We inspect and clear suspect packages under contract for police and rail operators, and we build our own field equipment. We need a tracked bomb disposal robot with an arm, so that our technicians stay behind cover.

1. Quantity: 60 a year.
2. Overall width no more than 600 mm, for train aisles and narrow doors.
3. Stowed, it fits a van bay 1,000 mm long and 900 mm high.
4. No more than 84 kg with batteries. Two people lift it.
5. The arm lifts 10 kg straight ahead at full stretch, with its fingertips at least 1,200 mm in front of the body.
6. The gripper opens to at least 180 mm at the fingertips.
7. At least 4 km/h on level ground. It climbs stairs of 35° carrying its load.
8. The operator sees ahead, behind and into the gripper, and has a zoom view from at least 1,000 mm above the ground.
9. Four hours on one charge; count on an average draw of 200 W. Our chargers serve 46.8 V lithium-ion packs.
10. It works outdoors in rain, mud and dust, from −20 to 69 °C.
11. A stop control on the machine takes power from every drive, even if one switching device has failed. The arm must not drop, and the cameras stay on.
12. It is driven from our existing console by radio, or by cable where radio is forbidden.

We have a general engineering shop with welding, sheet metal, machining, assembly and electronics benches. Regular suppliers provide castings, mouldings, extrusions, printed parts, gears, rubber, circuit boards, springs and surface finishing.

---

**Sharing out 600 mm**

Width is the tightest number, so I start there. Wheels of a size that fits would drop between stair edges, so the machine runs on tracks. A short track alone pitches over the top step, so I add flippers: driven arms with their own belts. Two pairs would need a second drive and more mass. One pair on the front axle serves, because it swings forward to lengthen the footprint and folds back beside the hull.

From the centreline outward, each side holds half a hull of 205 mm, a gap of 3, a 47 mm track, a gap of 8, a 26 mm flipper belt and 10 mm of hub plate. That makes 299; with 11 mm of hub plate it would be exactly 300, and nothing would be left for tolerance.

The belts are bought, with aramid cords and a 15 mm pitch. Their tooth counts, 130 and 94, fix the axle distances at 721 and 493 mm. Jack screws set the tension and back off far enough for a belt change.

Each track has a 400 W right-angle gearmotor and a 30:44 spur pair. Speed is 190 rpm × 30/44 × 0.6 m per turn = 78 m/min, or 4.7 km/h. Both tracks together pull 2 × 26 N m / 0.0955 m = 545 N at their rating and 1,360 N at the peak.

One worm drive turns both flippers through a 25.4 mm steel shaft that runs inside the hollow track axles. To raise the nose it lifts about half the machine: 463 N × 0.493 m = 228 N m. With 10 kg aboard it is 252. The drive is rated at 235 and peaks at 335, so how long it can give that has to be worked out.

**Ten kilos at arm's length**

A single long link would not lie inside the van bay, so the arm folds. Its lengths are 535 mm to the elbow, 530 to the wrist and 355 to the fingertips. If all three lay in one plane, the gripper would fold onto the forearm. I set the upper arm and gripper about 180 mm right of the turret axis and the forearm at 60, so the gripper folds beside it.

The load hangs 1.40 m from the shoulder: 98 N × 1.40 = 137 N m. The arm's own weight brings that to about 254.

For the joints I compare strain-wave gears with worms. Strain-wave gears are lighter, but they run back under load and need a brake everywhere. Single-start worms with lead angles of 4 to 5° hold when still. They waste more than half the power, which slow joints can afford. Each wheel is gripped between two steel cones under a disc spring, so a fall or a collision slips the joint before it breaks teeth.

| Axis | Needs, N m | Rated, N m |
|---|---|---|
| Shoulder | 254 | 14.8 × 41 × 0.47 = 285 |
| Elbow | 85 load + about 45 own weight | 11 × 36 × 0.42 ≈ 165 |
| Wrist pitch | 33 + about 5 | 3.7 × 36 × 0.42 = 56, taken as 55 |
| Wrist roll | 12, load 120 mm off axis | 12 |
| Turret | 55 on a 12° side slope | 55 |
| Camera pan, tilt | about 1 | 2.4 |

The turret figure is a real limit. On a steeper side slope the operator folds the arm before slewing.

Turret and shoulder outputs run in 50 × 80 crossed roller bearings. A nut clamps the inner ring with 30 kN, which a tilt of 380 N m would open; the loaded arm gives 254. A blow that slips the shoulder at 520 N m would open the turret's clamp for a moment. A stronger clamp or a lower limiter setting must prevent that. The arm tubes are 6061, 41.3 mm across with a 3 mm wall. Their section modulus is 3,220 mm³, so 254 N m gives 79 MPa. The shoulder limiter's 520 N m gives 161, against a yield of about 275. But the end screws' holes lie where bending strains the tube most, and can treble that locally. The stress there must be calculated, and the holes turned to the tube's sides if it is too high.

The gripper motor pulls two cranked fingers through a lead screw: 2.1 N m × 2π / 2 mm × 0.32 = 2,100 N. Over a 62 mm crank and a 197 mm finger that is about 330 N at each pad, before pin friction. Ten kilos on rubber at a friction of 0.5 needs 98.

**Seeing over the top**

A fixed mast that reaches 1,000 mm would not stow under 900, and a camera on the arm moves whenever the arm works. I use a telescopic mast with two stages of 200 mm, lifted together by one telescopic screw. The motor gives about 400 N at one screw, or 200 for each stage, against roughly 4 kg of moving mast. PTFE tapes and adjustable guide strips take out the play that a 30× zoom would show.

**Stopping without dropping anything**

All drives at their ratings draw 42 A, and 88 A at the peak. One contactor would break that, but a welded contact would leave the arm live. Two in series feed the drive rail, each rated to break 100 A DC. Both must report open before they may close again. The stop button feeds both coils, and the resistor that precharges the drive rail, through two contacts in series, because a single one that stuck would keep both contactors closed. Cameras and radio sit on a separate 12 V supply and stay on. Spring brakes hold tracks, flippers, shoulder, elbow and roll. Worms hold the turret and wrist, and screws hold the mast and gripper.

Power and data climb to the arm through a slip ring, then through hollow joint shafts of 26 mm bore. Each loom is tied on its joint's axis, so the twist spreads along the shaft and no plug is pulled.

**Making sixty**

At this volume I avoid tooling. The five worm cases come in four shapes. Castings would still need every bearing bore machined, so I mill them from 6061 blocks, with inside corners that suit standard cutters. The joints' output shafts and the track axles are turned 7075, with rolling-bearing seats and threads cut in one chucking so that they run true. Spur gears are case-hardened steel. Flat covers are laser cut. The rear deck is 5052, which takes its two bends. Hoods and wire brackets are sintered PA12, because their curved hollows would be slow to mill. Worm sets, motors, bearings, seals, cameras and packs are bought.

The worm drives are built first, and each limiter is set on a rig before its case is closed. The flipper drive goes on the floor, then the electronics, then each side plate with its track drive. Nose, tracks and flippers follow, then the decks with turret and mast, and last the arm. In service the battery lids open with wing screws, and the boards at shoulder, elbow and wrist each sit behind one screwed cover.

**The check**

The model that follows doesn't yet have the changes called for above and below; all of them must be in it before release.

- **Quantity, 60 a year:** not shown. Nothing made here needs a mould or die, but the shop's hours for more than one machine a week have to be added up.
- **Width:** met, 2 × 299 = 598 mm nominal, which leaves 2 mm for tolerance. The flipper shaft ends 0.5 mm short of each end washer, so the washers clamp the flippers and don't land on the shaft. To be measured on the first machine.
- **Stowed size:** 901 mm over the tracks and 806 to the top of the head lamp. Hull and mast fit the bay. The arm's joints have the travel to fold back over the deck inside it, but whether the links clear each other there is to be tested.
- **Mass:** missed. The parts add up to about 94.4 kg, 10.4 over. Taking out the 6 kg of batteries does not close the gap. The milled cases and steel limiters are the price of joints that survive a fall. The metal parts made here, from hull plates and wheels to arm housings, must together lose at least 10.4 kg and whatever larger packs add, their strength worked out anew and the first machine weighed; until then the machine drives into the van up a ramp and isn't lifted.
- **Reach and load:** the fingertips stand 1,360 mm ahead of the body, and every arm joint carries the load within its rating. Met, with the flippers swung forward. With them folded, load and arm tip with about 260 N m about the front axle, and by estimate the hull resists with no more than that, so it may tip over. Swung forward, the flippers take up some 460 mm of that reach; the buyer must say whether the 900 left is enough. Full load at full stretch to the side leaves almost no margin and needs an operating rule. The controller must enforce that rule and the forward flippers, using the joint encoders and a tilt sensor to stop the arm short of tipping; its limits have to be worked out with the full 10 kg, as it can't weigh the load, and for the lightened hull, which resists less.
- **Gripper opening:** met, about 200 mm at the tips.
- **Speed:** met, 4.7 km/h.
- **Stairs:** to be tested. Loaded, 104.4 kg × 9.81 × sin 35° = 587 N, which is above the rated pull and well below the peak. It isn't for endless ramps; for a flight, track drag, motor heating and the balance of the loaded machine must be worked out first.
- **Views:** zoom axis at 1,133 mm, met. Driving cameras look ahead and behind. Two arm cameras watch the gripper, but over roughly 30° of wrist travel, which includes the straight arm, the wrist housing hides the grip point from both. There the need is missed, and the operator uses the zoom camera or bends the wrist. The gripper camera must move from the forearm to the palm, to turn with the fingers; its wiring through the roll axis has to be worked out.
- **Endurance:** 2 × 46.8 V × 8.5 Ah = 796 Wh, or 3.98 h at 200 W. Missed by a minute when new, and by more in the cold. Each pack needs at least 800 / (2 × 46.8) = 8.55 Ah, plus what cold and age take; every Ah added to both weighs about 0.7 kg. The bay openings leave only 4 to 5 mm on each side of a pack, so whether they must grow too has to be checked.
- **Charger voltage:** met, 46.8 V packs.
- **Weather and temperature:** to be tested. The hull's shafts, lids and seams are sealed, the mast drains, and the cells and contactors are rated beyond both limits. How hot the closed hull gets at 69 °C is still to be calculated, and the other electronics' ratings confirmed.
- **Stop:** met on paper, both for a welded contactor and for a stuck contact in the stop button; to be tried under load. The contactor ratings are to be confirmed with the supplier. Brakes and worms keep the arm up, but wrist pitch has no brake: if shaking makes its worm creep, it needs one.
- **Radio and cable:** the radio and a socket for the cable are fitted; the console's link and plug are to be asked of the buyer, then both tested with it.

design.py (build123d, millimetres) builds the pieces and their assembly, and ends with product, the parts list, where each made piece names the folder of its shop programs. Its other words: bodies: what moves as one, the first standing still; joins: how the copies of a body hold; joints: a tree, each at 0 in the pose drawn; loops: pins that close a linkage; couples: gears, screws, belts and cables; springs: their two ends; order: each copy with the way it comes from, and how far; show: about six seconds of the product at work; yearly: how many are made in a year; spec: the ratings, loads, sizes and flows of such a product; drives: what moves each axis; tools: tool points with their payload; harnesses: wires and cables with their ends, holds and runs, cut to length; tolerances: datums, sizes and fits that matter, by piece. Part 1 of 6:

FILE: design.py
"""Tracked bomb disposal robot with flippers, a folding five-axis arm and a telescopic camera mast."""

import math
from collections import defaultdict
from functools import cache

from build123d import *


UP, DOWN, LEFT, RIGHT, AFT, FORE = (0, 0, 1), (0, 0, -1), (1, 0, 0), (-1, 0, 0), (0, 1, 0), (0, -1, 0)
SIDES, HANDS, TRAVEL = (1, -1), ("left", "right"), 300
SLIP, PRESS, PIN_PLAY, TUBE_PLAY = 0.04, 0.03, 0.02, 0.3  # play of a pilot, interference of a press fit, play of a dowel, play in or on a drawn tube
PITCH = {2: 0.4, 2.5: 0.45, 3: 0.5, 4: 0.7, 5: 0.8, 6: 1, 8: 1.25, 12: 1.5}
CLEARANCE = {2: 2.4, 2.5: 2.9, 3: 3.4, 4: 4.5, 5: 5.5, 6: 6.6, 8: 9}
CAP_HEAD = {2: 3.8, 2.5: 4.5, 3: 5.5, 4: 7, 5: 8.5, 6: 10, 8: 13}  # ISO 4762
BUTTON_HEAD = {3: 5.7, 4: 7.6, 5: 9.5, 6: 10.5, 8: 14}  # ISO 7380
HEXAGON_HEAD = {6: (10, 4), 8: (13, 5.3)}  # ISO 4017
CAP_KEY = {2: 1.5, 2.5: 2, 3: 2.5, 4: 3, 5: 4, 6: 5, 8: 6}
LOW_KEY = {3: 2, 4: 2.5, 5: 3, 6: 4, 8: 5}
THIN_SHEET, SHEET, THICK_SHEET, THIN_PLATE, DECK_PLATE, PLATE = 1.52, 3.04, 4.76, 6.35, 9.53, 12.7  # stock gauges
FOAM, FOAM_SEAT, GASKET, GASKET_GAP, CORD, CORD_SEAT, SHIM = 3, 2, 1, 0.8, 2, 1.5, 0.5  # seals free and as squeezed, and a shim pack

# Hull: y runs aft from the front axle.
HALF_WIDTH, NOSE, NOSE_BACK, STERN, BELLY, DECK = 205, -80, -42, 770, 50, 213
INSIDE, FLOOR, RIM, NOSE_FACE = HALF_WIDTH - PLATE, BELLY + SHEET, DECK - DECK_PLATE, NOSE + THICK_SHEET
SEAM, BEAM_WIDTH, BULKHEAD = 256, 31.75, 446
SLOPE_FROM, SLOPE_TO, SLOPE = 470, 640, 4
LOW_RIM = RIM - (SLOPE_TO - SLOPE_FROM) * math.tan(math.radians(SLOPE))
MID_DECK, LOW_DECK = RIM + THICK_SHEET, LOW_RIM + THICK_SHEET
WALL_MIDDLE, STERN_MIDDLE, BULKHEAD_MIDDLE = HALF_WIDTH - PLATE / 2, STERN - PLATE / 2, BULKHEAD + PLATE / 2
FACET_FOOT, FACET_CREST, FACET_KNEE, FACET_VALLEY, FACET_DEPTH = 146, 70, 140, 150, 24
CHIN = 59
EYE_HEIGHT, LAMP_X, LAMP_HEIGHT, LAMP_LENGTH, LAMP_SCREWS, MICROPHONE = 146, 105, 98, 100, 114, (-73, 136)
POD_WIDTH, POD_HEIGHT, POD_FOOT, POD_TOP = 62, 45, (104, 240), (144, 212)
BAY_X, BAY_Y, BAY_WIDTH, BAY_LENGTH, LID_HEIGHT = 122, 357, 120, 138, 13.5
LATCHES = [(x, y) for x in (-45, 45) for y in (-78, 78)]
BLIND_NUT = 7.9  # the hole of a closed clinch nut M5
BATTERY, BATTERY_SOCKET = (110, 130, 159), (-38, 0, 104)
STOP_BUTTON, MAIN_SWITCH, ANTENNA, ANTENNA_TOP, PANEL_HOLE = (38, 702), (-25, 702), (160, 726), 600, 16.2
BLANKING_CAPS = [(-65, STOP_BUTTON[1]), (85, STOP_BUTTON[1])]
REAR_EYE, TETHER, VENT, SPEAKER = (0, 140), (-70, 140), (-110, 150), (110, 145)
MAIN_BOARD_AT, MAIN_BOARD, LAMP_BOARD, STANDOFF = (0, 560), (220, 110), (124, 26), 10
MAIN_HEADERS = {"J1": (16, -42), "J2": (-20, -42), "J3": (88, -42), "J4": (60, -42), "J5": (-56, -42), "J6": (-86, -42), "J7": (-86, 42), "J8": (-54, 42),
                "J9": (54, 42), "J10": (101, -28), "J11": (46, -30), "J12": (-100, -28), "J13": (-18, 46), "J14": (18, 46),
                "J15": (0, -13), "J16": (32, -3), "J17": (101, 16), "J18": (101, 30)}
STUD_POST = (15, -3)  # the standoff between the board's two power studs
CONTACTORS, CONTACTOR, CONTACTOR_FOOT, CONTACTOR_LEADS = [(151, 547), (151, 619)], (40, 56), (68, 7), 46  # places, can, foot and the height of the coil leads
CONTACTOR_STUD_X, CONTACTOR_SEAT = 9, CONTACTOR[1] + 2
RADIO_AT, RADIO, DRIVER_AT, DRIVER = (100, 690), (150, 90, 42), (192, 135), (112, 76, 26)
RADIO_PORTS = {"front camera": ("M8 4", (-58, -30), (9, 9, 3)), "microphone": ("M8 3", (-58, -10), (9, 9, 3)), "rear camera": ("M8 4", (-58, 10), (9, 9, 3)), "tether": ("M8 6", (-58, 30), (9, 9, 3)),
               "supply": ("Micro-Fit 2x4", (58, -28), (8, 14, 6)), "aerial": ("SMA", (58, 0), (7, 7, 4)), "loudspeaker": ("M8 3", (58, 22), (9, 9, 3))}  # plug, place, recess
DRIVER_PORTS = {"supply": ("XT60", (-12, 30), (16, 9, 3)), "can": ("JST PH 3", (12, 30), (8.5, 5, 5)), "phases": ("MR60", (26, 13), (20, 9, 8)), "encoder": ("Micro-Fit 2x4", (-4, 13), (14, 8, 6))}

# Tracks and flippers.
AXLE_HEIGHT, FLIPPER_DROOP = 105, 6
WHEEL_R, IDLER_R, TIP_R = 95, 65, 37  # to the belt's inner face
CARCASS, LUG, TOOTH, RIB, RIB_WIDTH, WHEEL_TEETH, SPOKES = 5, 5, 4, 8, 6, 40, 16
BELT_PITCH, TRACK_TEETH, FLIPPER_TEETH = 15, 130, 94  # along the cords
CORD_LINE = BELT_PITCH * WHEEL_TEETH / math.tau - WHEEL_R  # the cords' depth under the belt's inner face


def belt_span(teeth, small):
    """The centre distance that a belt of so many teeth needs."""
    runs = teeth * BELT_PITCH - math.pi * (WHEEL_R + small + 2 * CORD_LINE)
    return (runs + math.sqrt(runs**2 - 8 * (WHEEL_R - small) ** 2)) / 4


WHEELBASE, FLIPPER_LENGTH = round(math.sqrt(belt_span(TRACK_TEETH, IDLER_R) ** 2 - (WHEEL_R - IDLER_R) ** 2), 1), round(belt_span(FLIPPER_TEETH, TIP_R), 1)
TRACK_X, TRACK_WIDTH, FLIPPER_X, FLIPPER_WIDTH = 231.5, 47, 276, 26
SEAT_6001, SEAT_6809 = 27.98, 57.98  # N7
ROLLER_D, ROLLER_WIDTH, ROLLERS, HANGER_RISE, HANGER_SPAN = 56, 32, (255, 375, 495), 26, 15
AXLE_COLLAR, AXLE_STACK = 1, 3.2  # each side of a roller
ROLLER_HEIGHT = CARCASS + LUG + TOOTH + ROLLER_D / 2
IDLER_HEIGHT, TRACK_SLOPE = IDLER_R + CARCASS + LUG, math.degrees(math.atan2(WHEEL_R - IDLER_R, WHEELBASE))
FORK_LENGTH, FORK_HEIGHT, FORK_SIDE, FORK_BRACKET_Y, FORK_PINS, FORK_GROOVE, JACK_FACE = 86, 26, 26, 603, 16, 4, -22  # the fork backs off 14 for a change of track
FORK_TAIL, KEEPER_AT, KEEPER, BRACKET_HEIGHT, BLOCK_SCREW_SEAT = (44, 6), 32, (12, 24, 9.3), 36, 22  # the tail's length and thickness; the keeper's shank, flange and height
FRAME_WINDOW, FRAME_END, SLIDE_FROM, SLIDE_WIDTH, SLIDE_FLOOR, SLIDE_TOP, SLIDE_JACK = 360, 450, 384, 36, -2, 4, 1.5
SLIDE_SCREWS, TIP_AXLE, TIP_FACE = [(402, 0), (434, 0)], 23.2, 16
FLIPPER_TAPER = math.asin((WHEEL_R - TIP_R) / FLIPPER_LENGTH)
RAIL, RAIL_AT, RAIL_SCREWS, RAIL_SEAT = (336, 18, 9.5), 280, [(x, 0) for x in (-150, -50, 50, 150)], 3
WHEEL_BOLTS, AXLE_NOSE, AXLE_END, BUSH_D, CROSS_SHAFT, CROSS_SHAFT_END, COUPLER_KEY_AT = 62, 42, 260, 31.75, 25.4, 294, 26
HEXAGON, HEXAGON_PLAY, HUB_SHOULDER, HUB_BOSS = 22, 0.1, 264, 46  # each flipper is clamped to a shoulder of the cross shaft, 1.5 clear of the axle bush
HUB_PLATE_BOLTS, HUB_PLATE_DOWELS, FLIPPER_KNOB = [(128, -26), (128, 26)], [(128, -42), (128, 42)], (146, 34, 15)
DRIVE_MODULE, DRIVE_TEETH, DRIVE_PINION, DRIVE_FACE, DRIVE_CASE_X, MOTOR_PLATE = 2, 44, 30, 12, 145, 8
DRIVE_CENTRES = DRIVE_MODULE * (DRIVE_TEETH + DRIVE_PINION) / 2
DRIVE_CASE_DEPTH = INSIDE - DRIVE_CASE_X
AXLE_BEARING_X, AXLE_SPACER, AXLE_KEY_AT = INSIDE - 29, 10, DRIVE_CASE_X + 10.5  # two 6909; the outer one pilots the case in the side plate
AXLE_SHOULDER = AXLE_BEARING_X + AXLE_SPACER + 24

# Worm drives: z runs from the worm's plane toward the output, x along the worm toward the motor
WORM_D, WORM_THREAD, WHEEL_WIDTH, BACKLASH = 28, 40, 20, 0.15
ARM_SET, SHOULDER_SET, FLIPPER_SET = (2, 36), (2.5, 41), (2.5, 34)  # module, teeth
SHORT_END, LONG_END, JOURNAL, TAPER_OD, TAPER_WIDTH, CAP_SPIGOT = 47, 62, 15.02, 35, 11.75, 7.25  # bearing 30202
SMALL_BEARING, LARGE_BEARING, TAIL_BEARING = (40, 65, 10), (50, 80, 13), (45, 58, 7)
CASE_FRONT, CASE_BACK, BEARING_TOP, COVER_FLANGE, SHAFT_BORE, LIMITER_SEAT, NUT_THREAD, LIMITER_D = 26, -22, 28, 31, 26, 36, 35, 71
CONE_TOP, SPRING_HEIGHT, NUT_HEIGHT, LIMITER_KEYS = 14, 4.5, 6, 4
# At turret and shoulder a KM10 nut clamps the bearing's inner ring with 30 kN (210 N m), which a tilt of 380 N m would open; the arm and its payload give 254.
BEARING_NUT, BEARING_NUT_AT = (70, 11), CONE_TOP + 0.5
NECK_RISE = BEARING_NUT_AT + BEARING_NUT[1] + LARGE_BEARING[2] - BEARING_TOP  # of the large bearing over the small one
NECK_THREAD = (CONE_TOP, BEARING_NUT_AT + BEARING_NUT[1] - 1.65)
NUT_PILOT, NUT_THREADED, TAIL_THREAD, BACK_WALL, TAIL_SEAT = 35.5, (3.5, 10.5), (-30, -23), -19, -27
# At a friction of 0.08 the disc spring's 19 kN give the cones 450 and 540 N m. Each limiter is run in and its nut set on a torque rig:
# shoulder 520, flippers 400, elbow 300, wrist and turret 150 N m.
CONE_ANGLE, LIGHT_CONE, HEAVY_CONE = 10, 50, 60  # half angle, and diameters at the waist
FLANGE_FACE, FLANGE_D, FLANGE_BOLTS, FLANGE_PILOT, NECK_FACE, NECK_D, NECK_BOLTS = 42.5, 66, 56, 32, 67, 60, 46
SMALL_COVER_BOLTS, LARGE_COVER_BOLTS, CAP_BOLTS = 72, 89, 42
BOARD_FLOOR, BOARD_SPACER, BOARD_D, BOARD_HOLE, BOARD, MAGNET_AT = -28, 3, 77, 34, 1.6, -41
MAGNET = (28, 33, 10)  # seat, outside and height; the limiter nut's thread passes over it
BOARD_FACE, LOOM_POSTS, LOOM_BRIDGE = BOARD_FLOOR - BOARD_SPACER - BOARD, 13, (7, 2)
HEADER_R, HEADER_ANGLES = 29, {"J1": 62, "J2": -62, "J3": 142}  # bus in, bus out, motor
SMALL_MOTOR, LARGE_MOTOR, ADAPTER_LENGTH, COLLAR = 36, 42, 35, 5
LIGHT_MOTOR, ELBOW_MOTOR, HEAVY_MOTOR = (SMALL_MOTOR, 104), (SMALL_MOTOR, 152), (LARGE_MOTOR, 154)  # diameter, length
ROLL_MOTOR, GRIPPER_MOTOR, MAST_MOTOR, TURRET_RING, SMALL_RING, SCREW_LEAD = (28, 94), (22, 92), (32, 70), 56, 18, 2
MOTOR_TUBE = {SMALL_MOTOR: (50.8, 1.2), LARGE_MOTOR: (57.15, 1.2)}
CASE_ANGLES, CASE_DOWEL_ANGLES = (25, -20, -65, 245, 200, 155), (-42.5, 177.5)
ARM_CASE, TURRET_CASE, SHOULDER_CASE, FLIPPER_CASE = (47, 79, 43), (52, 79, 46), (66, 111, 60.5), (54, 93, 50.2)  # radius, chamber, bolt radius
SHOULDER_BACK, SHOULDER_DISC, LEAD_WAY = -30, -44, 23.5
SHOULDER_FOOT, HOOD_GAP = 80, 0.2  # the length of the bracket's foot, and the sealant all round it under the hood
TORQUE_PIN, HORN = (8, 50), RIM - 1 - AXLE_HEIGHT  # the flipper drive's horn carries a pin that stands in the front deck

# Arm.
TURRET_Y, TURRET_WORM_HEIGHT, TURRET_BOLTS, TURRET_TUBE, DUCT_AT = -8, 255, 122, 220, 215
TURRET_BOLT_ANGLES, TURRET_SEAL, SEAL_LAND = (10, -30, -70, 250, 210, 170), 105, 3
TUBE_BAND, LIFTING_POINT, COVER_EAR_ANGLE = 58, (0, -SHOULDER_CASE[0], 17), 285
SHOULDER_HEIGHT, SHOULDER_FORWARD, SHOULDER_ASIDE, SHOULDER_TUBE = 406, 12, 78, 245
UPPER_ARM, FOREARM, ARM_TUBE_D, ARM_TUBE_WALL, SPIGOT_LENGTH, SPIGOT_BORE, SPIGOT_SCREW = 535, 530, 41.275, 3, 48, 24, 24
HEAD_TUBE, HUB_TUBE, ROOT_TUBE = -44, 100, 74  # the tube's height over each worm plane
HEAD_COLLAR, HUB_COLLAR, ROOT_COLLAR, COLLAR_LENGTH, COLLAR_D = 68, 78, 73, 12, 44
ARM_TUBE_LENGTH = UPPER_ARM - HEAD_COLLAR - HUB_COLLAR
HUB_R, ROOT_R, HEAD_ROOM, HUB_ROOM, ROOT_ROOM, GROMMET_AT = 55, 43.5, 78, 86, 70, (18, 0)
HEAD_SLANT, HUB_SLANT, ROOT_SLANT = (-67, 11), (107, 20), (94, 8)  # height of the cover's seat on the axis, and its lean
ARM_MOTOR_TUBE, TAIL_DUCT, TAIL_END, TAIL_RING = 188, 248, 258, ARM_TUBE_D / 2 + 3
HUB_LUG, HUB_LUG_HEIGHT, HUB_LUG_ANGLE = 72, 72, 234
SLEEVE_LENGTH, CAMERA_BRACKET_AT, TOP_CAMERA_AT, CAMERA_FLAT = 82, 225, 123, 28
SIDE_CAMERA, SIDE_LAMP = (-42, 116), (22, 88)
TURRET_ANGLE, UPPER_ARM_LEAN, FOREARM_DROOP = 14, 36, 17

# Drum and gripper: z runs from the wrist axis toward the fingertips.
DRUM, DRUM_ROOM, DRUM_BACK, DRUM_FRONT, DRUM_CAP = (128, 74), (117, 64), -71, 51, 14
ROLL_TEETH, ROLL_PINION, ROLL_GEAR_AT, ROLL_POSTS = 60, 20, 38, 20.5  # module 1
PINION_SEAT, PINION_WIDTH, PINION_BORE = SHEET + 1.5, 11, 6
ROLL_SHAFT_END = PINION_SEAT + PINION_WIDTH - 0.3
ROLL_CENTRES = (ROLL_TEETH + ROLL_PINION) / 2
ROLL_OUTPUT = DRUM_FRONT + DRUM_CAP - CASE_FRONT  # the spindle has the bearing, cover and seal of a small worm drive
ROLL_BEARING_AT = ROLL_OUTPUT + BEARING_TOP - SMALL_BEARING[2]
SPINDLE_FACE, SPINDLE_WEB, PALM_TOP, PALM_GAP = 90, 58, 104, 22
FINGER_PIVOT, CRANK_PIN, JAW_PINS, FINGERTIP = (88, 138), (26, 140), [(46, 276), (35, 284)], 355
LINK_LENGTH, CROSSHEAD_PIN, GRIP_TRAVEL, GRIP_SQUEEZE, EAR, PAD = 28, 18, 29.3, 0.3, 12, 3
CROSSHEAD_AT = CRANK_PIN[1] - math.sqrt(LINK_LENGTH**2 - (CRANK_PIN[0] - CROSSHEAD_PIN) ** 2)  # with the pads shut it is still 2.2 clear of the palm block
GRIP_NUT, GRIP_NUT_FLANGE, GRIP_SCREW_FOOT, GRIP_BEARING_AT = (16, 1), 2, 66, SPINDLE_FACE - 11
GRIP_SCREW_TOP = CROSSHEAD_AT + 7 + GRIP_NUT_FLANGE + GRIP_TRAVEL
STOP_WASHER = (4.3, 12, 1.6)  # DIN 7349; the nut runs against it when the gripper is wide open

# Mast: z runs up from the rear deck.
MAST_AT, MAST_BOLTS, MAST_STROKE = (-146, 712), 100, 200
OUTER_TUBE, MIDDLE_TUBE, INNER_TUBE, MAST_WALL = (82.55, 6, 324), (69.85, 53, 360), (57.15, 80, 392), 2.1  # diameter, foot, top
KEY_HEIGHT, KEY_DEPTH, SCREW_OFFSET, COIL_OFFSET, COIL_TOP, COIL_STEM = 6, 1.2, -8, 15, 325, 22
MAST_SEAL, MAST_FLOOR, FOOT_SCREW, PISTON_SCREW, GUIDE_STRIP, NUT_SCREWS = 80, 9, 30, 6, (2.5, 9.7), [(0, -17), (0, 17)]
MAST_KEYWAY, STRIP_LIP, STRIP_SCREW_ANGLES, GUIDE_TAPE, TAPE_CORD, TAPE_SQUEEZE, TAPE_GROOVE = 6.05, 1.2, (60, 180, 300), (1.5, 4), 3, 0.12, 4.15
MAST_DRAIN, DRAIN_ANGLES, MAST_RECESS, WIPER_SEAT, WIPER = MAST_FLOOR + 1.8, (90, 270), MAST_FLOOR - 5, 11, 4
PAN_SCREW, PAN_SCREW_ANGLES, FOOT_SCREW_ANGLES = INNER_TUBE[2] - 8, (90, 210, 330), (0, 90, 180, 270)
PAN_TOP, TILT_HEIGHT, TILT_ASIDE, HEAD_DEPTH, HEAD_WIDTH = 438, 97, 38, 58, 80
ACTUATOR_D, ACTUATOR_LENGTH, ACTUATOR_NOSE, ACTUATOR_BOLTS, OUTPUT_BOLTS = 46, 32, 6, 40, 22
OUTPUT_D, OUTPUT_HOLE, OUTPUT_GLAND, X_RING = 30, 30.5, (33, 2.2), 1.78
ZOOM_BOX, ZOOM_AHEAD, ZOOM_EYE = (165, 68, 54), 118, 29


def at(z, spots):
    return [(x, y, z) for x, y in spots]


def at_x(x, spots):
    return [(x, y, z) for y, z in spots]


def at_y(y, spots):
    return [(x, y, z) for x, z in spots]


def polar(radius, angles, centre=(0, 0)):
    return [(centre[0] + radius * math.cos(math.radians(a)), centre[1] + radius * math.sin(math.radians(a))) for a in angles]


def ring(diameter, count, start=0, centre=(0, 0)):
    return polar(diameter / 2, [start + 360 * k / count for k in range(count)], centre)


def grid(width, length, centre=(0, 0)):
    return [(centre[0] + a * width / 2, centre[1] + b * length / 2) for a in SIDES for b in SIDES]


def paired(spots):
    return [(side * x, y) for x, y in spots for side in SIDES]


def centres(worm_set):
    module, teeth = worm_set
    return (module * teeth + WORM_D) / 2


# Hole patterns, each shared by the two pieces and the screws that join them.
CENTRE = [(0, 0)]
FLOOR_ROW, FRONT_DECK_ROW, MID_DECK_ROW, LOW_DECK_ROW = (-31, 130, 310, 430, 590, 752), (-20, 30, 80), (BULKHEAD_MIDDLE,), (655,)
CROSS_ROW = (-110, 0, 110)
NOSE_FLOOR_SCREWS = [(x, -60) for x in (-120, -50, 50, 120)]
CROSS_FLOOR_SCREWS = [(x, y) for x in CROSS_ROW for y in (BULKHEAD_MIDDLE, STERN_MIDDLE)]
FLOOR_SCREWS = paired([(WALL_MIDDLE, y) for y in FLOOR_ROW]) + NOSE_FLOOR_SCREWS + CROSS_FLOOR_SCREWS
NOSE_DECK_SCREWS = paired([(92, -52), (58, -67)])
BEAM_FRONT_SCREWS, BEAM_REAR_SCREWS = ([(x, SEAM + y) for x in (-170, -100, 0, 100, 170)] for y in (-8, 8))
FRONT_DECK_SCREWS = paired([(WALL_MIDDLE, y) for y in FRONT_DECK_ROW]) + NOSE_DECK_SCREWS
MID_DECK_SCREWS, BULKHEAD_DECK_SCREWS = paired([(WALL_MIDDLE, y) for y in MID_DECK_ROW]), [(x, BULKHEAD_MIDDLE) for x in CROSS_ROW]
STERN_DECK_SCREWS = [(x, STERN_MIDDLE) for x in (-85, 0, 85, 170)]
LOW_DECK_SCREWS = paired([(WALL_MIDDLE, y) for y in LOW_DECK_ROW]) + STERN_DECK_SCREWS
BLIND_NUTS = at(MID_DECK, paired([(BAY_X + x, BAY_Y + y) for x, y in LATCHES])) + at(LOW_DECK, ring(MAST_BOLTS, 4, 45, MAST_AT))
NOSE_BOLTS = paired([(WALL_MIDDLE, 72), (WALL_MIDDLE, 132)])
PANEL_SCREWS = paired([(24, 195), (66, 193), (96, 168), (126, 143), (165, 136), (165, 67), (100, 67), (35, 67)])
STERN_SCREWS, BULKHEAD_SCREWS = [(STERN_MIDDLE, z) for z in (130, 168)], [(BULKHEAD_MIDDLE, z) for z in (85, 140)]
BEAM_SCREWS = [(SEAM + y, RIM - PLATE / 2) for y in (-8, 8)]
LIFTING_EYE_SCREWS = [(690, 176), (748, 176)]
POD_SCREWS = [(0, POD_FOOT[0] + 26)] + paired([(14, POD_FOOT[1] - 18)])
POD_COVER_SCREWS = [(118, DECK + 7), (146, DECK + 40), (208, DECK + 40), (233, DECK + 7)]
TRAY_SCREWS = grid(70, BATTERY[1] + 14)
MAIN_BOARD_SCREWS = grid(MAIN_BOARD[0] - 12, MAIN_BOARD[1] - 12) + grid(70, MAIN_BOARD[1] - 12) + [STUD_POST]
CONTACTOR_SCREWS = paired([(CONTACTOR_FOOT[0] / 2 - 6, 0)])
RADIO_SCREWS, DRIVER_SCREWS = grid(RADIO[0] + 12, RADIO[1] - 20), grid(DRIVER[0] - 20, DRIVER[1] + 12)
EYE_SCREWS, SPEAKER_SCREWS = ring(44, 4, 0), grid(42, 42)
HANGER_SCREWS = paired([(HANGER_SPAN, HANGER_RISE)])
FORK_BRACKET_SCREWS = [(FORK_BRACKET_Y + y, IDLER_HEIGHT) for y in (-62, -42)]
FORK_BLOCK_SCREWS = [(2, y) for y in (-11, 11)]
DRIVE_CASE_SCREWS = polar(42.5, (50, 115, 245, 310)) + [(DRIVE_CENTRES + 16, y) for y in (-24, 24)]
MOTOR_PLATE_SCREWS = [(x, y) for x in (36, DRIVE_CENTRES + 32) for y in (-45.5, 45.5)]
GEARHEAD_SCREWS = ring(80, 4, 45, (DRIVE_CENTRES, 0))
FLIPPER_WORM_X, FLIPPER_FOOT_SCREWS = 6, grid(62, 28, (0, 2))
BOARD_SCREWS = polar(33.5, (105, 180, 255))
BRIDGE_SCREWS = polar(50, (115, 245))
NECK_DOWELS, FLANGE_DOWELS = polar(NECK_BOLTS / 2, (0, 135)), polar(FLANGE_BOLTS / 2, (22.5, 157.5))  # unevenly spaced, so a link fits one way only
MAST_MOTOR_SCREWS = ring(24, 4, 45, (SCREW_OFFSET, 0))
SLIP_RING_SCREWS = ring(28, 3, 60)
DRUM_SCREWS = [(x, y * side) for x, y in polar(34.6, (40, 140), (0, 26.7)) for side in SIDES]
DRUM_BOLTS = polar(FLANGE_BOLTS / 2, (45, 90, 135, 225, 270, 315))
DRUM_PANEL_SCREWS = grid(36, 102, (0, (DRUM_BACK + DRUM_FRONT) / 2))
PALM_BOLTS, PALM_SCREWS = grid(12, 40), paired([(30, PALM_TOP - 6)])
ZOOM_MIDDLE = ZOOM_AHEAD - ZOOM_BOX[0] / 2
ZOOM_COVER_SCREWS = grid(ZOOM_BOX[0] - 9, ZOOM_BOX[1] - 9, (ZOOM_MIDDLE, 0))
ZOOM_SCREWS = grid(50, 30, (68, 0))
HOOD_SCREWS = [(NECK_FACE + 9, z) for z in (-56, -114)]
HEAD_HOOD_SCREWS = paired([(24, 4)])


# Features.

BASE, HANGING = (Align.CENTER, Align.CENTER, Align.MIN), (Align.CENTER, Align.CENTER, Align.MAX)


def facing(points, out):
    return [Location(Plane(point, z_dir=out)) for point in points]


def boss(points, out, diameter, height):
    with Locations(*facing(points, out)):
        Cylinder(diameter / 2, height, align=BASE)


def drill(points, out, diameter, depth, lead_in=0):
    with Locations(*facing(points, out)):
        Cylinder(diameter / 2, depth, align=HANGING, mode=Mode.SUBTRACT)
        if lead_in:
            Cone(diameter / 2, diameter / 2 + lead_in, lead_in, align=HANGING, mode=Mode.SUBTRACT)


def tap(points, out, size, depth):
    """A blind tapped hole; the tap drill runs on two pitches past the thread."""
    drill(points, out, size, depth)
    blind(points, out, round(size - PITCH[size] + 0.001, 1), depth + 2 * PITCH[size])


def blind(points, out, diameter, depth):
    drill(points, out, diameter, depth)
    with Locations(*[spot * Pos(0, 0, -depth) for spot in facing(points, out)]):
        Cone(0, diameter / 2, diameter / 2 / math.tan(math.radians(59)), align=HANGING, mode=Mode.SUBTRACT)


def counterbore(points, out, size, depth, sunk):
    drill(points, out, CLEARANCE[size], depth)
    drill(points, out, CAP_HEAD[size] + 1, sunk)


def countersink(points, out, size, depth):
    drill(points, out, CLEARANCE[size], depth, (2.24 * size - CLEARANCE[size]) / 2)  # ISO 10642


def outline(corners, plane=Plane.XY):
    """A closed outline through corners (x, y) or (x, y, radius)."""
    with BuildSketch(plane) as sketch:
        with BuildLine():
            Polyline(*[corner[:2] for corner in corners], close=True)
        make_face()
        for x, y, radius in (corner for corner in corners if len(corner) == 3):
            fillet(sketch.vertices().sort_by_distance((x, y, 0))[0], radius)
    return sketch.sketch


def junctions(sketch, radius):
    """The corners of a sketch where a straight edge runs into a circle about the origin."""
    return [corner for edge in sketch.edges().filter_by(GeomType.LINE) for corner in edge.vertices()
            if abs(Vector(corner).length - radius) < 0.001 and abs((edge % 0).dot(Vector(corner))) > 1]


def symmetric(half):
    return half + [(-x, *rest) for x, *rest in reversed(half)]


def half_section(*corners):
    """The section of a turned piece through corners (diameter, z) or (diameter, z, chamfer)."""
    spots, points = [Vector(corner[0] / 2, corner[1]) for corner in corners], []
    for k, (corner, spot) in enumerate(zip(corners, spots)):
        neighbours = (spots[k - 1], spots[(k + 1) % len(spots)])
        points += [spot + (other - spot).normalized() * corner[2] for other in neighbours] if len(corner) == 3 else [spot]
    return outline([(point.X, point.Y) for point in points], Plane.XZ)


def plain_ring(bore, outside, height):
    with BuildPart() as part:
        revolve(half_section((bore, 0), (outside, 0), (outside, height), (bore, height)))
    return part.part


def belt_outline(large, small, span, plane=Plane.XY):
    """Two circles on the x axis and their common tangents."""
    angle = 90 - math.degrees(math.asin((large - small) / span))
    (a, d), (b, c) = polar(large, (angle, -angle)), polar(small, (angle, -angle), (span, 0))
    with BuildSketch(plane) as sketch:
        with BuildLine():
            ThreePointArc(a, (-large, 0), d)
            Line(d, c)
            ThreePointArc(c, (span + small, 0), b)
            Line(b, a)
        make_face()
    return sketch.sketch


def teardrop(radius, flat, half_flat, plane=Plane.XY):
    """A circle drawn out along x to a flat."""
    angle = math.degrees(math.atan2(half_flat, flat) + math.acos(radius / math.hypot(flat, half_flat)))
    upper, lower = polar(radius, (angle, -angle))
    with BuildSketch(plane) as sketch:
        with BuildLine():
            ThreePointArc(upper, (-radius, 0), lower)
            Polyline(lower, (flat, -half_flat), (flat, half_flat), upper)
        make_face()
    return sketch.sketch


def gear_outline(module, teeth, addendum=1):
    """Involute teeth of 20 degrees, the first on the x axis."""
    pitch = module * teeth / 2
    base, root, tip = pitch * math.cos(math.radians(20)), pitch - 1.25 * module, pitch + addendum * module
    start = max(base, root)

    def flank(radius, tooth, side):
        roll = [math.acos(min(base / r, 1)) for r in (pitch, radius)]
        half = (math.pi * module / 2 - BACKLASH) / (2 * pitch) + math.tan(roll[0]) - roll[0] - math.tan(roll[1]) + roll[1]
        return polar(radius, [360 * tooth / teeth + side * math.degrees(half)])[0]

    with BuildSketch() as sketch:
        with BuildLine(mode=Mode.PRIVATE) as tooth:
            for side in SIDES:
                ThreePointArc(*[flank(radius, 0, side) for radius in (start, (start + tip) / 2, tip)])
                if start > root:
                    Line(flank(root, 0, side), flank(start, 0, side))
            ThreePointArc(flank(tip, 0, -1), (tip, 0), flank(tip, 0, 1))
            Line(flank(root, 0, 1), flank(root, 1, -1))
        make_face([edge.rotate(Axis.Z, 360 * k / teeth) for k in range(teeth) for edge in tooth.edges()])
    return sketch.sketch


def keyway(width, to, z, length, count=1):
    """Broached keyways, evenly spaced round a bore from its +x side."""
    with Locations((0, 0, z)), PolarLocations(to / 2, count):
        Box(to, width, length, align=BASE, mode=Mode.SUBTRACT)


def keyseat(width, length, floor, z, count=1):
    """Seats for DIN 6885 keys, evenly spaced round a shaft from its +x side."""
    for (spot,), out in radial(2 * floor, z, range(0, 360, 360 // count)):
        with BuildSketch(Plane(spot, x_dir=UP, z_dir=out)) as seat:
            SlotOverall(length, width)
        extrude(seat.sketch, width, mode=Mode.SUBTRACT)


def face_groove(bore, z):
    """The groove of an O-ring in a face that looks down"""
    with BuildSketch(Plane.XY.offset(z)) as groove:
        Circle((bore + CORD) / 2 + 1.4)
        Circle((bore + CORD) / 2 - 1.4, mode=Mode.SUBTRACT)
    extrude(groove.sketch, CORD_SEAT, mode=Mode.SUBTRACT)


def slant(seat):
    """The plane of a joint's slanted cover, which stands highest on the tube's side."""
    height, lean = seat
    way, lean = math.copysign(1, height), math.radians(lean)
    return Plane((0, 0, height), x_dir=(math.cos(lean), 0, way * math.sin(lean)), z_dir=(-math.sin(lean), 0, way * math.cos(lean)))


def slant_screws(radius, flat):
    return polar(radius, (100, 260)) + [(flat - 6, y) for y in (-17, 17)] + polar(radius + 0.6, (155, 205))


def on(plane, spots):
    return [plane.from_local_coords(spot) for spot in spots]


def radial(diameter, z, angles):
    """Points round a cylinder, each with its outward direction."""
    return [([(x * diameter / 2, y * diameter / 2, z)], (x, y, 0)) for x, y in polar(1, angles)]


# Hull. Its plates are drawn where they stand.

FACET_LEAN = math.atan2(FACET_DEPTH, RIM - FACET_FOOT)
FACET = Plane((0, NOSE_FACE, FACET_FOOT), x_dir=LEFT, z_dir=(0, -math.cos(FACET_LEAN), math.sin(FACET_LEAN)))
KNEE = Vector(FACET_KNEE, NOSE_FACE, FACET_FOOT)
CHEEK = Plane(KNEE, z_dir=(Vector(FACET_VALLEY, NOSE_FACE + FACET_DEPTH, RIM) - KNEE).cross(Vector(FACET_CREST, NOSE_FACE, RIM) - KNEE))
RIGHT_CHEEK = Plane((-KNEE.X, KNEE.Y, KNEE.Z), z_dir=(-CHEEK.z_dir.X, CHEEK.z_dir.Y, CHEEK.z_dir.Z))
POD_SLOPE = Plane((0, POD_FOOT[0], DECK + 4), x_dir=LEFT, z_dir=(0, 4 - POD_HEIGHT, POD_TOP[0] - POD_FOOT[0]))
HANDLE_SCREWS, HANDLE_BAR = [(FACET, 22), (FACET, 42), (POD_SLOPE, 34)], 13
NOSE_STRIP, STERN_STRIP, BEAM_STRIPS = [(NOSE_BACK - FOAM / 2, RIM)], [(STERN - PLATE + FOAM / 2, LOW_RIM)], [(SEAM + side * (BEAM_WIDTH - FOAM) / 2, RIM) for side in SIDES]


def rim_line(rise=0):
    return [(STERN, LOW_RIM + rise), (SLOPE_TO, LOW_RIM + rise, 10), (SLOPE_FROM, RIM + rise, 10), (NOSE_BACK, RIM + rise)]


def side_strip(side, mode):
    """The deck seal along a side plate, or its rebate; the deck's screws stand outside it"""
    extrude(outline(rim_line(-FOAM_SEAT) + rim_line(FOAM - FOAM_SEAT)[::-1], Plane.YZ.offset(side * INSIDE)), FOAM, dir=(side, 0, 0), mode=mode)


def cross_strips(spots, half, mode):
    with Locations(*[(0, y, z - FOAM_SEAT) for y, z in spots]):
        Box(2 * half, FOAM, FOAM, align=BASE, mode=mode)


@cache
def make_left_side_plate():
    with BuildPart() as plate:
        extrude(outline([(NOSE_BACK, FLOOR), (STERN, FLOOR), *rim_line()], Plane.YZ.offset(INSIDE)), PLATE, dir=LEFT)
        side_strip(1, Mode.SUBTRACT)
        with BuildSketch(Plane.YZ.offset(HALF_WIDTH)):  # guides and carries the idler fork
            with Locations((WHEELBASE - 43, IDLER_HEIGHT)):
                RectangleRounded(130, FORK_HEIGHT + 0.3, 8.5)
        extrude(amount=-FORK_GROOVE, mode=Mode.SUBTRACT)
        with BuildSketch(Plane.YZ.offset(INSIDE)):  # lightening pockets
            with Locations((BAY_Y, 135)):
                RectangleRounded(160, 106, 10)
            with Locations((608, 132)):
                RectangleRounded(280, 72, 10)
        extrude(amount=PLATE - 4, mode=Mode.SUBTRACT)
        drill([(INSIDE, 0, AXLE_HEIGHT)], RIGHT, 68, AXLE_SHOULDER - INSIDE, 0.5)  # bearing 6909
        drill([(HALF_WIDTH, 0, AXLE_HEIGHT)], LEFT, 62, PLATE, 0.5)  # shaft seal
        countersink(at_x(HALF_WIDTH, [(y, AXLE_HEIGHT + z) for y, z in DRIVE_CASE_SCREWS]), LEFT, 6, PLATE)
        countersink(at_x(HALF_WIDTH, STERN_SCREWS + BULKHEAD_SCREWS + BEAM_SCREWS), LEFT, 5, PLATE)
        hangers = [(y + a, ROLLER_HEIGHT + b) for y in ROLLERS for a, b in HANGER_SCREWS]
        fork = [(FORK_BRACKET_Y + y, IDLER_HEIGHT + z) for y, z in FORK_BLOCK_SCREWS] + [(WHEELBASE + KEEPER_AT, IDLER_HEIGHT)]
        drill(at_x(HALF_WIDTH, hangers + fork + LIFTING_EYE_SCREWS), LEFT, 6, PLATE)
        drill(at_x(HALF_WIDTH, FORK_BRACKET_SCREWS), LEFT, 8, PLATE)
        tap(at_x(INSIDE, [(DRIVER_AT[0] + y, DRIVER_AT[1] + z) for y, z in DRIVER_SCREWS]), RIGHT, 4, 8.5)
        tap([(WALL_MIDDLE, y, FLOOR) for y in FLOOR_ROW], DOWN, 5, 11)
        tap([(WALL_MIDDLE, y, RIM) for y in FRONT_DECK_ROW + MID_DECK_ROW] + [(WALL_MIDDLE, y, LOW_RIM) for y in LOW_DECK_ROW], UP, 5, 13)
        tap(at_y(NOSE_BACK, NOSE_BOLTS[::2]), FORE, 5, 14)
    return plate.part


@cache
def make_right_side_plate():
    with BuildPart() as plate:
        mirror(make_left_side_plate(), Plane.YZ)
    return plate.part


@cache
def make_floor():
    with BuildPart() as floor:
        extrude(outline(symmetric([(HALF_WIDTH, NOSE + 12, 3), (HALF_WIDTH, STERN, 3)]), Plane.XY.offset(BELLY)), SHEET, dir=UP)
        drill(at(FLOOR, FLOOR_SCREWS), UP, CLEARANCE[5], SHEET)
        drill(at(FLOOR, [(FLIPPER_WORM_X + z, y) for y, z in FLIPPER_FOOT_SCREWS]), UP, CLEARANCE[6], SHEET)
        drill(at(FLOOR, paired([(BAY_X + x, BAY_Y + y) for x, y in TRAY_SCREWS])), UP, CLEARANCE[4], SHEET)
        drill(at(FLOOR, [(RADIO_AT[0] + x, RADIO_AT[1] + y) for x, y in RADIO_SCREWS]), UP, CLEARANCE[4], SHEET)
        drill(at(FLOOR, [(MAIN_BOARD_AT[0] + x, MAIN_BOARD_AT[1] + y) for x, y in MAIN_BOARD_SCREWS]), UP, CLEARANCE[3], SHEET)
        drill(at(FLOOR, [(a + x, b + y) for a, b in CONTACTORS for x, y in CONTACTOR_SCREWS]), UP, CLEARANCE[4], SHEET)
    return floor.part


@cache
def make_nose_frame():
    with BuildPart() as corner:
        with Locations((HALF_WIDTH / 2 + 10, NOSE_FACE, RIM)):
            Box(HALF_WIDTH, 80, 140)
        split(bisect_by=FACET)
        split(bisect_by=CHEEK)
    with BuildPart() as frame:
        profile = [(NOSE_BACK, FLOOR), (NOSE_BACK, RIM), (NOSE_FACE, RIM), (NOSE_FACE, FLOOR)]
        extrude(outline(profile, Plane.YZ), HALF_WIDTH, both=True)
        add([corner.part, corner.part.mirror(Plane.YZ)], mode=Mode.SUBTRACT)
        back = Plane.XZ.offset(-NOSE_BACK)
        extrude(outline(symmetric([(184, 74, 9), (184, 129, 9), (128, 129, 9), (63, 184, 9)]), back), 40, dir=FORE, mode=Mode.SUBTRACT)
        extrude(outline(symmetric([(INSIDE + 1, 64, 9), (INSIDE + 1, 150, 9), (118, 150, 9), (70, 192, 9)]), back), 11, dir=FORE, mode=Mode.SUBTRACT)
        cross_strips(NOSE_STRIP, HALF_WIDTH, Mode.SUBTRACT)
        drill(at_y(NOSE_FACE, NOSE_BOLTS), FORE, CLEARANCE[5], 40)
        tap(at_y(NOSE_FACE, PANEL_SCREWS), FORE, 4, 9)
        tap(at(FLOOR, NOSE_FLOOR_SCREWS), DOWN, 5, 11)
        tap(at(RIM, NOSE_DECK_SCREWS), UP, 5, 13)
        tap(on(FACET, paired([(WALL_MIDDLE, up) for plane, up in HANDLE_SCREWS if plane is FACET])), FACET.z_dir, 5, 11)
    return frame.part


@cache
def make_nose_panel():
    with BuildPart() as panel:
        front = Plane.XZ.offset(-NOSE_FACE)
        extrude(outline(symmetric([(HALF_WIDTH, CHIN, 3), (HALF_WIDTH, FACET_FOOT, 3), (FACET_KNEE, FACET_FOOT, 3), (FACET_CREST, RIM, 3), (FACET_CREST - 8, DECK, 3)]), front), THICK_SHEET, dir=FORE)
        with BuildSketch(front):
            with Locations(*paired([(LAMP_X, LAMP_HEIGHT)])):
                SlotOverall(LAMP_LENGTH, 14)
        extrude(amount=THICK_SHEET, mode=Mode.SUBTRACT)
        drill([(0, NOSE, EYE_HEIGHT)], FORE, 22, THICK_SHEET)
        drill(at_y(NOSE, [(x, EYE_HEIGHT + z) for x, z in EYE_SCREWS]), FORE, CLEARANCE[3], THICK_SHEET)
        drill(at_y(NOSE, [MICROPHONE]), FORE, PANEL_HOLE, THICK_SHEET)
        drill(at_y(NOSE, PANEL_SCREWS), FORE, CLEARANCE[4], THICK_SHEET)
        drill(at_y(NOSE, NOSE_BOLTS), FORE, CLEARANCE[5], THICK_SHEET)
        drill(at_y(NOSE, paired([(LAMP_X + side * LAMP_SCREWS / 2, LAMP_HEIGHT) for side in SIDES])), FORE, 3, THICK_SHEET)
    return panel.part


@cache
def make_lamp_window():
    with BuildPart() as window:
        with BuildSketch():
            SlotOverall(LAMP_LENGTH + 6, 22)
        extrude(amount=-2)
        with BuildSketch():
            SlotOverall(LAMP_LENGTH - 0.6, 13.4)
        extrude(amount=4)
    return window.part


def window_frame(width, height, rim, radius):
    with BuildPart() as frame:
        with BuildSketch():
            RectangleRounded(width, height, radius + rim)
            RectangleRounded(width - 2 * rim, height - 2 * rim, radius, mode=Mode.SUBTRACT)
        extrude(amount=THIN_SHEET)
    return frame.part


@cache
def make_lamp_bezel():
    return window_frame(LAMP_LENGTH + 6, 19, 5, 3)


@cache
def make_camera_bezel():
    with BuildPart() as bezel:
        revolve(half_section((31, 0), (56, 0), (56, 5, 1), (24, 5, 1.5), (24, 2), (31, 2)))
        countersink(at(5, EYE_SCREWS), UP, 3, 5)
    return bezel.part


@cache
def make_rear_plate():
    with BuildPart() as plate:
        inner = Plane.XZ.offset(PLATE - STERN)
        extrude(outline(symmetric([(INSIDE, FLOOR), (INSIDE, LOW_RIM)]), inner), PLATE, dir=AFT)
        extrude(outline(symmetric([(INSIDE - 20, FLOOR + 18, 10), (INSIDE - 20, LOW_RIM - 19, 10)]), inner), PLATE - THICK_SHEET, dir=AFT, mode=Mode.SUBTRACT)
        cross_strips(STERN_STRIP, INSIDE, Mode.SUBTRACT)
        drill(at_y(STERN, [REAR_EYE]), AFT, 22, PLATE)
        drill(at_y(STERN, [TETHER, VENT]), AFT, PANEL_HOLE, PLATE)
        drill(at_y(STERN, [SPEAKER] + ring(22, 6, 0, SPEAKER)), AFT, 7, PLATE)
        drill(at_y(STERN, [(REAR_EYE[0] + x, REAR_EYE[1] + z) for x, z in EYE_SCREWS] + [(SPEAKER[0] + x, SPEAKER[1] + z) for x, z in SPEAKER_SCREWS]), AFT, CLEARANCE[3], PLATE)
        for side in SIDES:
            tap(at_x(side * INSIDE, STERN_SCREWS), (side, 0, 0), 5, 14)
        tap(at(LOW_RIM, STERN_DECK_SCREWS), UP, 5, 13)
        tap([(x, STERN_MIDDLE, FLOOR) for x in CROSS_ROW], DOWN, 5, 11)
    return plate.part


@cache
def make_bulkhead():
    with BuildPart() as frame:
        face = Plane.XZ.offset(-BULKHEAD)
        extrude(outline(symmetric([(INSIDE, FLOOR, 1), (INSIDE, RIM, 1)]), face), PLATE, dir=AFT)
        extrude(outline(symmetric([(INSIDE - 20, FLOOR + 17, 30), (INSIDE - 20, RIM - 19, 30)]), face), PLATE, dir=AFT, mode=Mode.SUBTRACT)
        for side in SIDES:
            tap(at_x(side * INSIDE, BULKHEAD_SCREWS), (side, 0, 0), 5, 14)
        tap(at(RIM, BULKHEAD_DECK_SCREWS), UP, 5, 13)
        tap([(x, BULKHEAD_MIDDLE, FLOOR) for x in CROSS_ROW], DOWN, 5, 11)
    return frame.part


@cache
def make_deck_beam():
    with BuildPart() as beam:
        with Locations((0, SEAM, RIM)):
            Box(2 * INSIDE, BEAM_WIDTH, PLATE, align=HANGING)
        cross_strips(BEAM_STRIPS, INSIDE, Mode.SUBTRACT)
        tap(at(RIM, BEAM_FRONT_SCREWS + BEAM_REAR_SCREWS), UP, 5, 8.5)
        for side in SIDES:
            tap(at_x(side * INSIDE, BEAM_SCREWS), (side, 0, 0), 5, 14)
    return beam.part


@cache
def make_front_deck():
    with BuildPart() as deck:
        edge = [(FACET_CREST, NOSE_FACE), (FACET_VALLEY, NOSE_FACE + FACET_DEPTH, 10), (INSIDE - 1, NOSE_FACE + FACET_DEPTH, 2), (INSIDE - 1, NOSE_BACK - FOAM, 3), (HALF_WIDTH, NOSE_BACK - FOAM, 2), (HALF_WIDTH, SEAM - 0.2)]
        extrude(outline(symmetric(edge), Plane.XY.offset(RIM)), DECK_PLATE, dir=UP)
        with BuildSketch(Plane.XY.offset(RIM)):  # lightening pockets
            with Locations(*paired([(135, 25)])):
                RectangleRounded(96, 116, 10)
            with Locations(*paired([(72, 142)])):
                RectangleRounded(124, 90, 10)
        extrude(amount=5.5, mode=Mode.SUBTRACT)
        with BuildSketch(Plane.XY.offset(RIM)) as opening:  # flat in front, where the deck lies on its seal
            with Locations((0, TURRET_Y)):
                Circle(40)
            split(bisect_by=Plane((0, NOSE_BACK + SEAL_LAND, 0), z_dir=AFT))
            fillet(opening.vertices().group_by(Axis.Y)[0], 10)
        extrude(amount=DECK_PLATE, mode=Mode.SUBTRACT)
        drill([(-centres(ARM_SET), TURRET_Y + DUCT_AT, DECK)], UP, 12, DECK_PLATE)
        drill(at(DECK, polar(TURRET_BOLTS / 2, [90 + angle for angle in TURRET_BOLT_ANGLES], (0, TURRET_Y))), UP, 6, DECK_PLATE)
        tap(at(RIM, [(-y, TURRET_Y + x) for x, y in BRIDGE_SCREWS]), DOWN, 3, 6)
        drill(at(RIM, [TORQUE_PIN]), DOWN, 13, 7)
        countersink(at(DECK, FRONT_DECK_SCREWS + BEAM_FRONT_SCREWS), UP, 5, DECK_PLATE)
        countersink(at(RIM, paired([(HALF_WIDTH - POD_WIDTH / 2 + x, y) for x, y in POD_SCREWS])), DOWN, 6, DECK_PLATE)
    return deck.part

@cache
def make_rear_deck():
    shift = THICK_SHEET * math.tan(math.radians(SLOPE / 2))
    under = [(SEAM + 0.2, RIM), (SLOPE_FROM, RIM, 6.5), (SLOPE_TO, LOW_RIM, 6.5 + THICK_SHEET), (STERN, LOW_RIM)]
    over = [(STERN, LOW_DECK), (SLOPE_TO + shift, LOW_DECK, 6.5), (SLOPE_FROM + shift, MID_DECK, 6.5 + THICK_SHEET), (SEAM + 0.2, MID_DECK)]
    with BuildPart() as deck:
        extrude(outline(under + over, Plane.YZ), HALF_WIDTH, both=True)
        with BuildSketch(Plane.XY.offset(RIM)):
            with Locations(*paired([(BAY_X, BAY_Y)])):
                RectangleRounded(BAY_WIDTH, BAY_LENGTH, 8)
        extrude(amount=THICK_SHEET, mode=Mode.SUBTRACT)
        drill(BLIND_NUTS, UP, BLIND_NUT, THICK_SHEET)
        drill(at(MID_DECK, BEAM_REAR_SCREWS + MID_DECK_SCREWS + BULKHEAD_DECK_SCREWS) + at(LOW_DECK, LOW_DECK_SCREWS), UP, CLEARANCE[5], THICK_SHEET)
        drill(at(LOW_DECK, [MAST_AT]), UP, 66, THICK_SHEET)
        drill(at(LOW_DECK, [STOP_BUTTON, MAIN_SWITCH, ANTENNA, *BLANKING_CAPS]), UP, PANEL_HOLE, THICK_SHEET)
    return deck.part


@cache
def make_battery_lid():
    with BuildPart() as lid:
        with BuildSketch():
            RectangleRounded(BAY_WIDTH + 44, BAY_LENGTH + 32, 8)
        extrude(amount=LID_HEIGHT)
        chamfer(lid.edges().group_by(Axis.Z)[-1], 2)
        with BuildSketch():
            RectangleRounded(BAY_WIDTH + 16, BAY_LENGTH, 10)
        extrude(amount=LID_HEIGHT - 3, mode=Mode.SUBTRACT)
        with BuildSketch():  # the gasket's seat
            RectangleRounded(BAY_WIDTH + 26, BAY_LENGTH + 10, 15)
        extrude(amount=FOAM_SEAT, mode=Mode.SUBTRACT)
        drill(at(LID_HEIGHT, LATCHES), UP, CLEARANCE[5], LID_HEIGHT)
    return lid.part


@cache
def make_lid_gasket():  # closed-cell EPDM
    with BuildPart() as gasket:
        with BuildSketch():
            RectangleRounded(BAY_WIDTH + 25.6, BAY_LENGTH + 9.6, 14.8)
            RectangleRounded(BAY_WIDTH + 16, BAY_LENGTH, 10, mode=Mode.SUBTRACT)
        extrude(amount=FOAM)
    return gasket.part


@cache
def make_battery_pad():
    with BuildPart() as pad:
        with BuildSketch():
            RectangleRounded(80, 100, 8)
        extrude(amount=10)
    return pad.part


@cache
def make_battery_tray():
    with BuildPart() as tray:
        with BuildSketch():
            RectangleRounded(BATTERY[0] + 16, BATTERY[1] + 28, 8)
            RectangleRounded(BATTERY[0] + 0.6, BATTERY[1] + 0.6, 6, mode=Mode.SUBTRACT)
        extrude(amount=12)
        drill(at(12, TRAY_SCREWS), UP, 4, 12)
    return tray.part


def pod_outline():
    return outline([(POD_FOOT[0], DECK), (POD_FOOT[1], DECK), (POD_FOOT[1], DECK + 14, 4), (POD_TOP[1], DECK + POD_HEIGHT, 6), (POD_TOP[0], DECK + POD_HEIGHT), (POD_FOOT[0], DECK + 4)], Plane.YZ)


@cache
def make_pod_cover():
    with BuildPart() as cover:
        extrude(pod_outline(), THIN_SHEET / 2, both=True)
        drill(at_x(THIN_SHEET / 2, POD_COVER_SCREWS), LEFT, CLEARANCE[3], THIN_SHEET)
    return cover.part


@cache
def make_deck_pod():
    with BuildPart() as pod:
        extrude(pod_outline(), POD_WIDTH / 2, both=True)
        with BuildSketch(Plane.YZ):
            with Locations((sum(POD_TOP) / 2 - 1, DECK + 21)):
                RectangleRounded(68, 34, 10)
        extrude(amount=POD_WIDTH, both=True, mode=Mode.SUBTRACT)
        for side in SIDES:
            tap(at_x(side * POD_WIDTH / 2, POD_COVER_SCREWS), (side, 0, 0), 3, 7.5)
        tap(at(DECK, POD_SCREWS), DOWN, 6, 12)
        tap(on(POD_SLOPE, paired([(POD_WIDTH / 2 - PLATE / 2, up) for plane, up in HANDLE_SCREWS if plane is POD_SLOPE])), POD_SLOPE.z_dir, 5, 11)
    return pod.part


@cache
def make_handle():
    top = DECK + POD_HEIGHT

    def spot(plane, up, off):
        point = plane.from_local_coords((0, up, off))
        return point.Y, point.Z

    def level(plane, off, z):
        return spot(plane, (z - spot(plane, 0, off)[1]) / plane.y_dir.Z, off)

    with BuildPart() as handle:
        inner = [spot(FACET, 8, 0), (*level(FACET, 0, top - HANDLE_BAR), 12), level(POD_SLOPE, HANDLE_BAR, top - HANDLE_BAR) + (4,), spot(POD_SLOPE, 6, HANDLE_BAR) + (3,), spot(POD_SLOPE, 6, 0)]
        outer = [level(POD_SLOPE, 0, top - 1), (POD_TOP[0] - 2, top), (*level(FACET, HANDLE_BAR, top), 25), (*spot(FACET, 8, HANDLE_BAR), 6)]
        extrude(outline(inner + outer, Plane.YZ), PLATE / 2, both=True)
        for plane, up in HANDLE_SCREWS:
            counterbore(on(plane.offset(HANDLE_BAR + 30), [(0, up)]), plane.z_dir, 5, HANDLE_BAR + 30, 36)
    return handle.part


@cache
def make_lifting_eye():
    with BuildPart() as eye:
        extrude(outline([(678, 165, 5), (STERN, 165, 5), (STERN, 242, 16), (STERN - 34, 242, 16), (STERN - 34, 187, 10), (678, 187, 5)], Plane.YZ), THIN_PLATE / 2, both=True)
        with BuildSketch(Plane.YZ):
            with Locations((STERN - 17, 217)):
                SlotOverall(34, 18, rotation=90)
        extrude(amount=THIN_PLATE, both=True, mode=Mode.SUBTRACT)
        drill(at_x(THIN_PLATE / 2, LIFTING_EYE_SCREWS), LEFT, CLEARANCE[6], THIN_PLATE)
    return eye.part


# Tracks and flippers: z points outboard, x aft.


def belt_stations(small, span, phase):
    """Places on a belt's inner face, a pitch apart along its cords, x pointing outward."""
    lean = math.asin((WHEEL_R - small) / span)
    wrap, straight, turn = (WHEEL_R + CORD_LINE) * (math.pi / 2 + lean), span * math.cos(lean), (small + CORD_LINE) * (math.pi / 2 - lean)
    length = 2 * (wrap + straight + turn)
    for k in range(round(length / BELT_PITCH)):
        run = (k + phase % 1) * BELT_PITCH
        side, run = (1, run) if run <= length / 2 else (-1, length - run)
        along = min(max((run - wrap) / straight, 0), 1)
        angle = math.pi - min(run, wrap) / (WHEEL_R + CORD_LINE) - max(run - wrap - straight, 0) / (small + CORD_LINE)
        radius = WHEEL_R + (small - WHEEL_R) * along
        yield Location((span * along + radius * math.cos(angle), side * radius * math.sin(angle)), side * math.degrees(angle))


def belt(small, span, width, droop):
    """A belt maker's aramid-corded track, with round drive teeth and a guide rib inside, and two staggered rows of lugs outside."""
    meshed = -droop * WHEEL_TEETH / 360
    with BuildPart() as track:
        for side, phase in zip(SIDES, (meshed, meshed + 0.5)):
            with BuildSketch():
                add(belt_outline(WHEEL_R + CARCASS, small + CARCASS, span))
                add(belt_outline(WHEEL_R, small, span), mode=Mode.SUBTRACT)
                with Locations(*belt_stations(small, span, meshed)):
                    Circle(TOOTH)
                with Locations(*belt_stations(small, span, phase)):
                    Polygon((CARCASS - 1, -5), (CARCASS + LUG, -3.5), (CARCASS + LUG, 3.5), (CARCASS - 1, 5), align=None)
            extrude(amount=side * width / 2)
        with BuildSketch():
            add(belt_outline(WHEEL_R + 1, small + 1, span))
            add(belt_outline(WHEEL_R - RIB, small - RIB, span), mode=Mode.SUBTRACT)
        extrude(amount=RIB_WIDTH / 2, both=True)
    return track.part


@cache
def make_main_track():
    return belt(IDLER_R, math.hypot(WHEELBASE, WHEEL_R - IDLER_R), TRACK_WIDTH, TRACK_SLOPE)


@cache
def make_flipper_belt():
    return belt(TIP_R, FLIPPER_LENGTH, FLIPPER_WIDTH, FLIPPER_DROOP)


def spoke_windows(hub, rim, count, spoke):
    with BuildSketch() as windows:
        Circle(rim)
        Circle(hub, mode=Mode.SUBTRACT)
        with PolarLocations(rim / 2, count):
            Rectangle(rim + 2, spoke, mode=Mode.SUBTRACT)
        fillet(windows.vertices(), 4.2)
    return windows.sketch


def sprocket(width, hub_from, hub_to, web_from, web_to):
    edge, groove, rim = width / 2 - 0.5, RIB_WIDTH / 2 + 0.5, WHEEL_R - RIB - 4
    outside, root = 2 * WHEEL_R, 2 * (WHEEL_R - RIB - 0.5)
    with BuildPart() as wheel:
        revolve(half_section((2 * rim, -edge), (outside, -edge), (outside, -groove), (root, -groove), (root, groove), (outside, groove), (outside, edge), (2 * rim, edge),
                             (2 * rim, web_to), (78, web_to), (78, hub_to), (AXLE_NOSE, hub_to), (AXLE_NOSE, hub_from, 0.5), (78, hub_from), (78, web_from), (2 * rim, web_from)))
        extrude(spoke_windows(39.5, rim - 0.5, SPOKES, 4.5), width, both=True, mode=Mode.SUBTRACT)
        with BuildSketch():
            with PolarLocations(WHEEL_R, WHEEL_TEETH):
                Circle(TOOTH + 0.4)
        extrude(amount=width, both=True, mode=Mode.SUBTRACT)
    return wheel.part


@cache
def make_track_wheel():
    with BuildPart() as wheel:
        add(sprocket(TRACK_WIDTH, -3.5, TRACK_WIDTH / 2 - 0.5, -2, 12))
        drill(at(TRACK_WIDTH / 2, ring(WHEEL_BOLTS, 4)), UP, CLEARANCE[6], TRACK_WIDTH)
    return wheel.part


@cache
def make_flipper_wheel():
    with BuildPart() as wheel:
        add(sprocket(FLIPPER_WIDTH, TRACK_X + TRACK_WIDTH / 2 - 0.5 - FLIPPER_X, FLIPPER_WIDTH / 2 - 0.5, -2, 9))
        counterbore(at(FLIPPER_WIDTH / 2 - 0.5, ring(WHEEL_BOLTS, 4)), UP, 6, 40, 8.5)
        drill(at(AXLE_END - FLIPPER_X, CENTRE), DOWN, HUB_BOSS + 2, 2 * FLIPPER_WIDTH)
    return wheel.part


def runner(radius):
    """The blank of a wheel that runs on the track's teeth, on two 6001 bearings."""
    edge, groove, outside, root = ROLLER_WIDTH / 2, RIB_WIDTH / 2 + 0.5, 2 * radius, 2 * (radius + TOOTH - RIB - 0.5)
    return half_section((SEAT_6001, -edge, 0.5), (outside, -edge, 1), (outside, -groove), (root, -groove), (root, groove), (outside, groove), (outside, edge, 1), (SEAT_6001, edge, 0.5),
                        (SEAT_6001, edge - 8), (24, edge - 8), (24, 8 - edge), (SEAT_6001, 8 - edge))


@cache
def make_roller():
    with BuildPart() as roller:
        revolve(runner(ROLLER_D / 2))
    return roller.part


@cache
def make_idler():
    with BuildPart() as idler:
        revolve(runner(IDLER_R - TOOTH))
        extrude(spoke_windows(23, IDLER_R - RIB - 4, 10, 4), ROLLER_WIDTH, both=True, mode=Mode.SUBTRACT)
    return idler.part


@cache
def make_roller_axle():
    edge = ROLLER_WIDTH / 2
    with BuildPart() as axle:
        revolve(half_section((8.4, -edge - AXLE_COLLAR), (16, -edge - AXLE_COLLAR), (16, -edge), (12, -edge), (12, edge + 0.2, 0.5), (8.4, edge + 0.2)))
    return axle.part
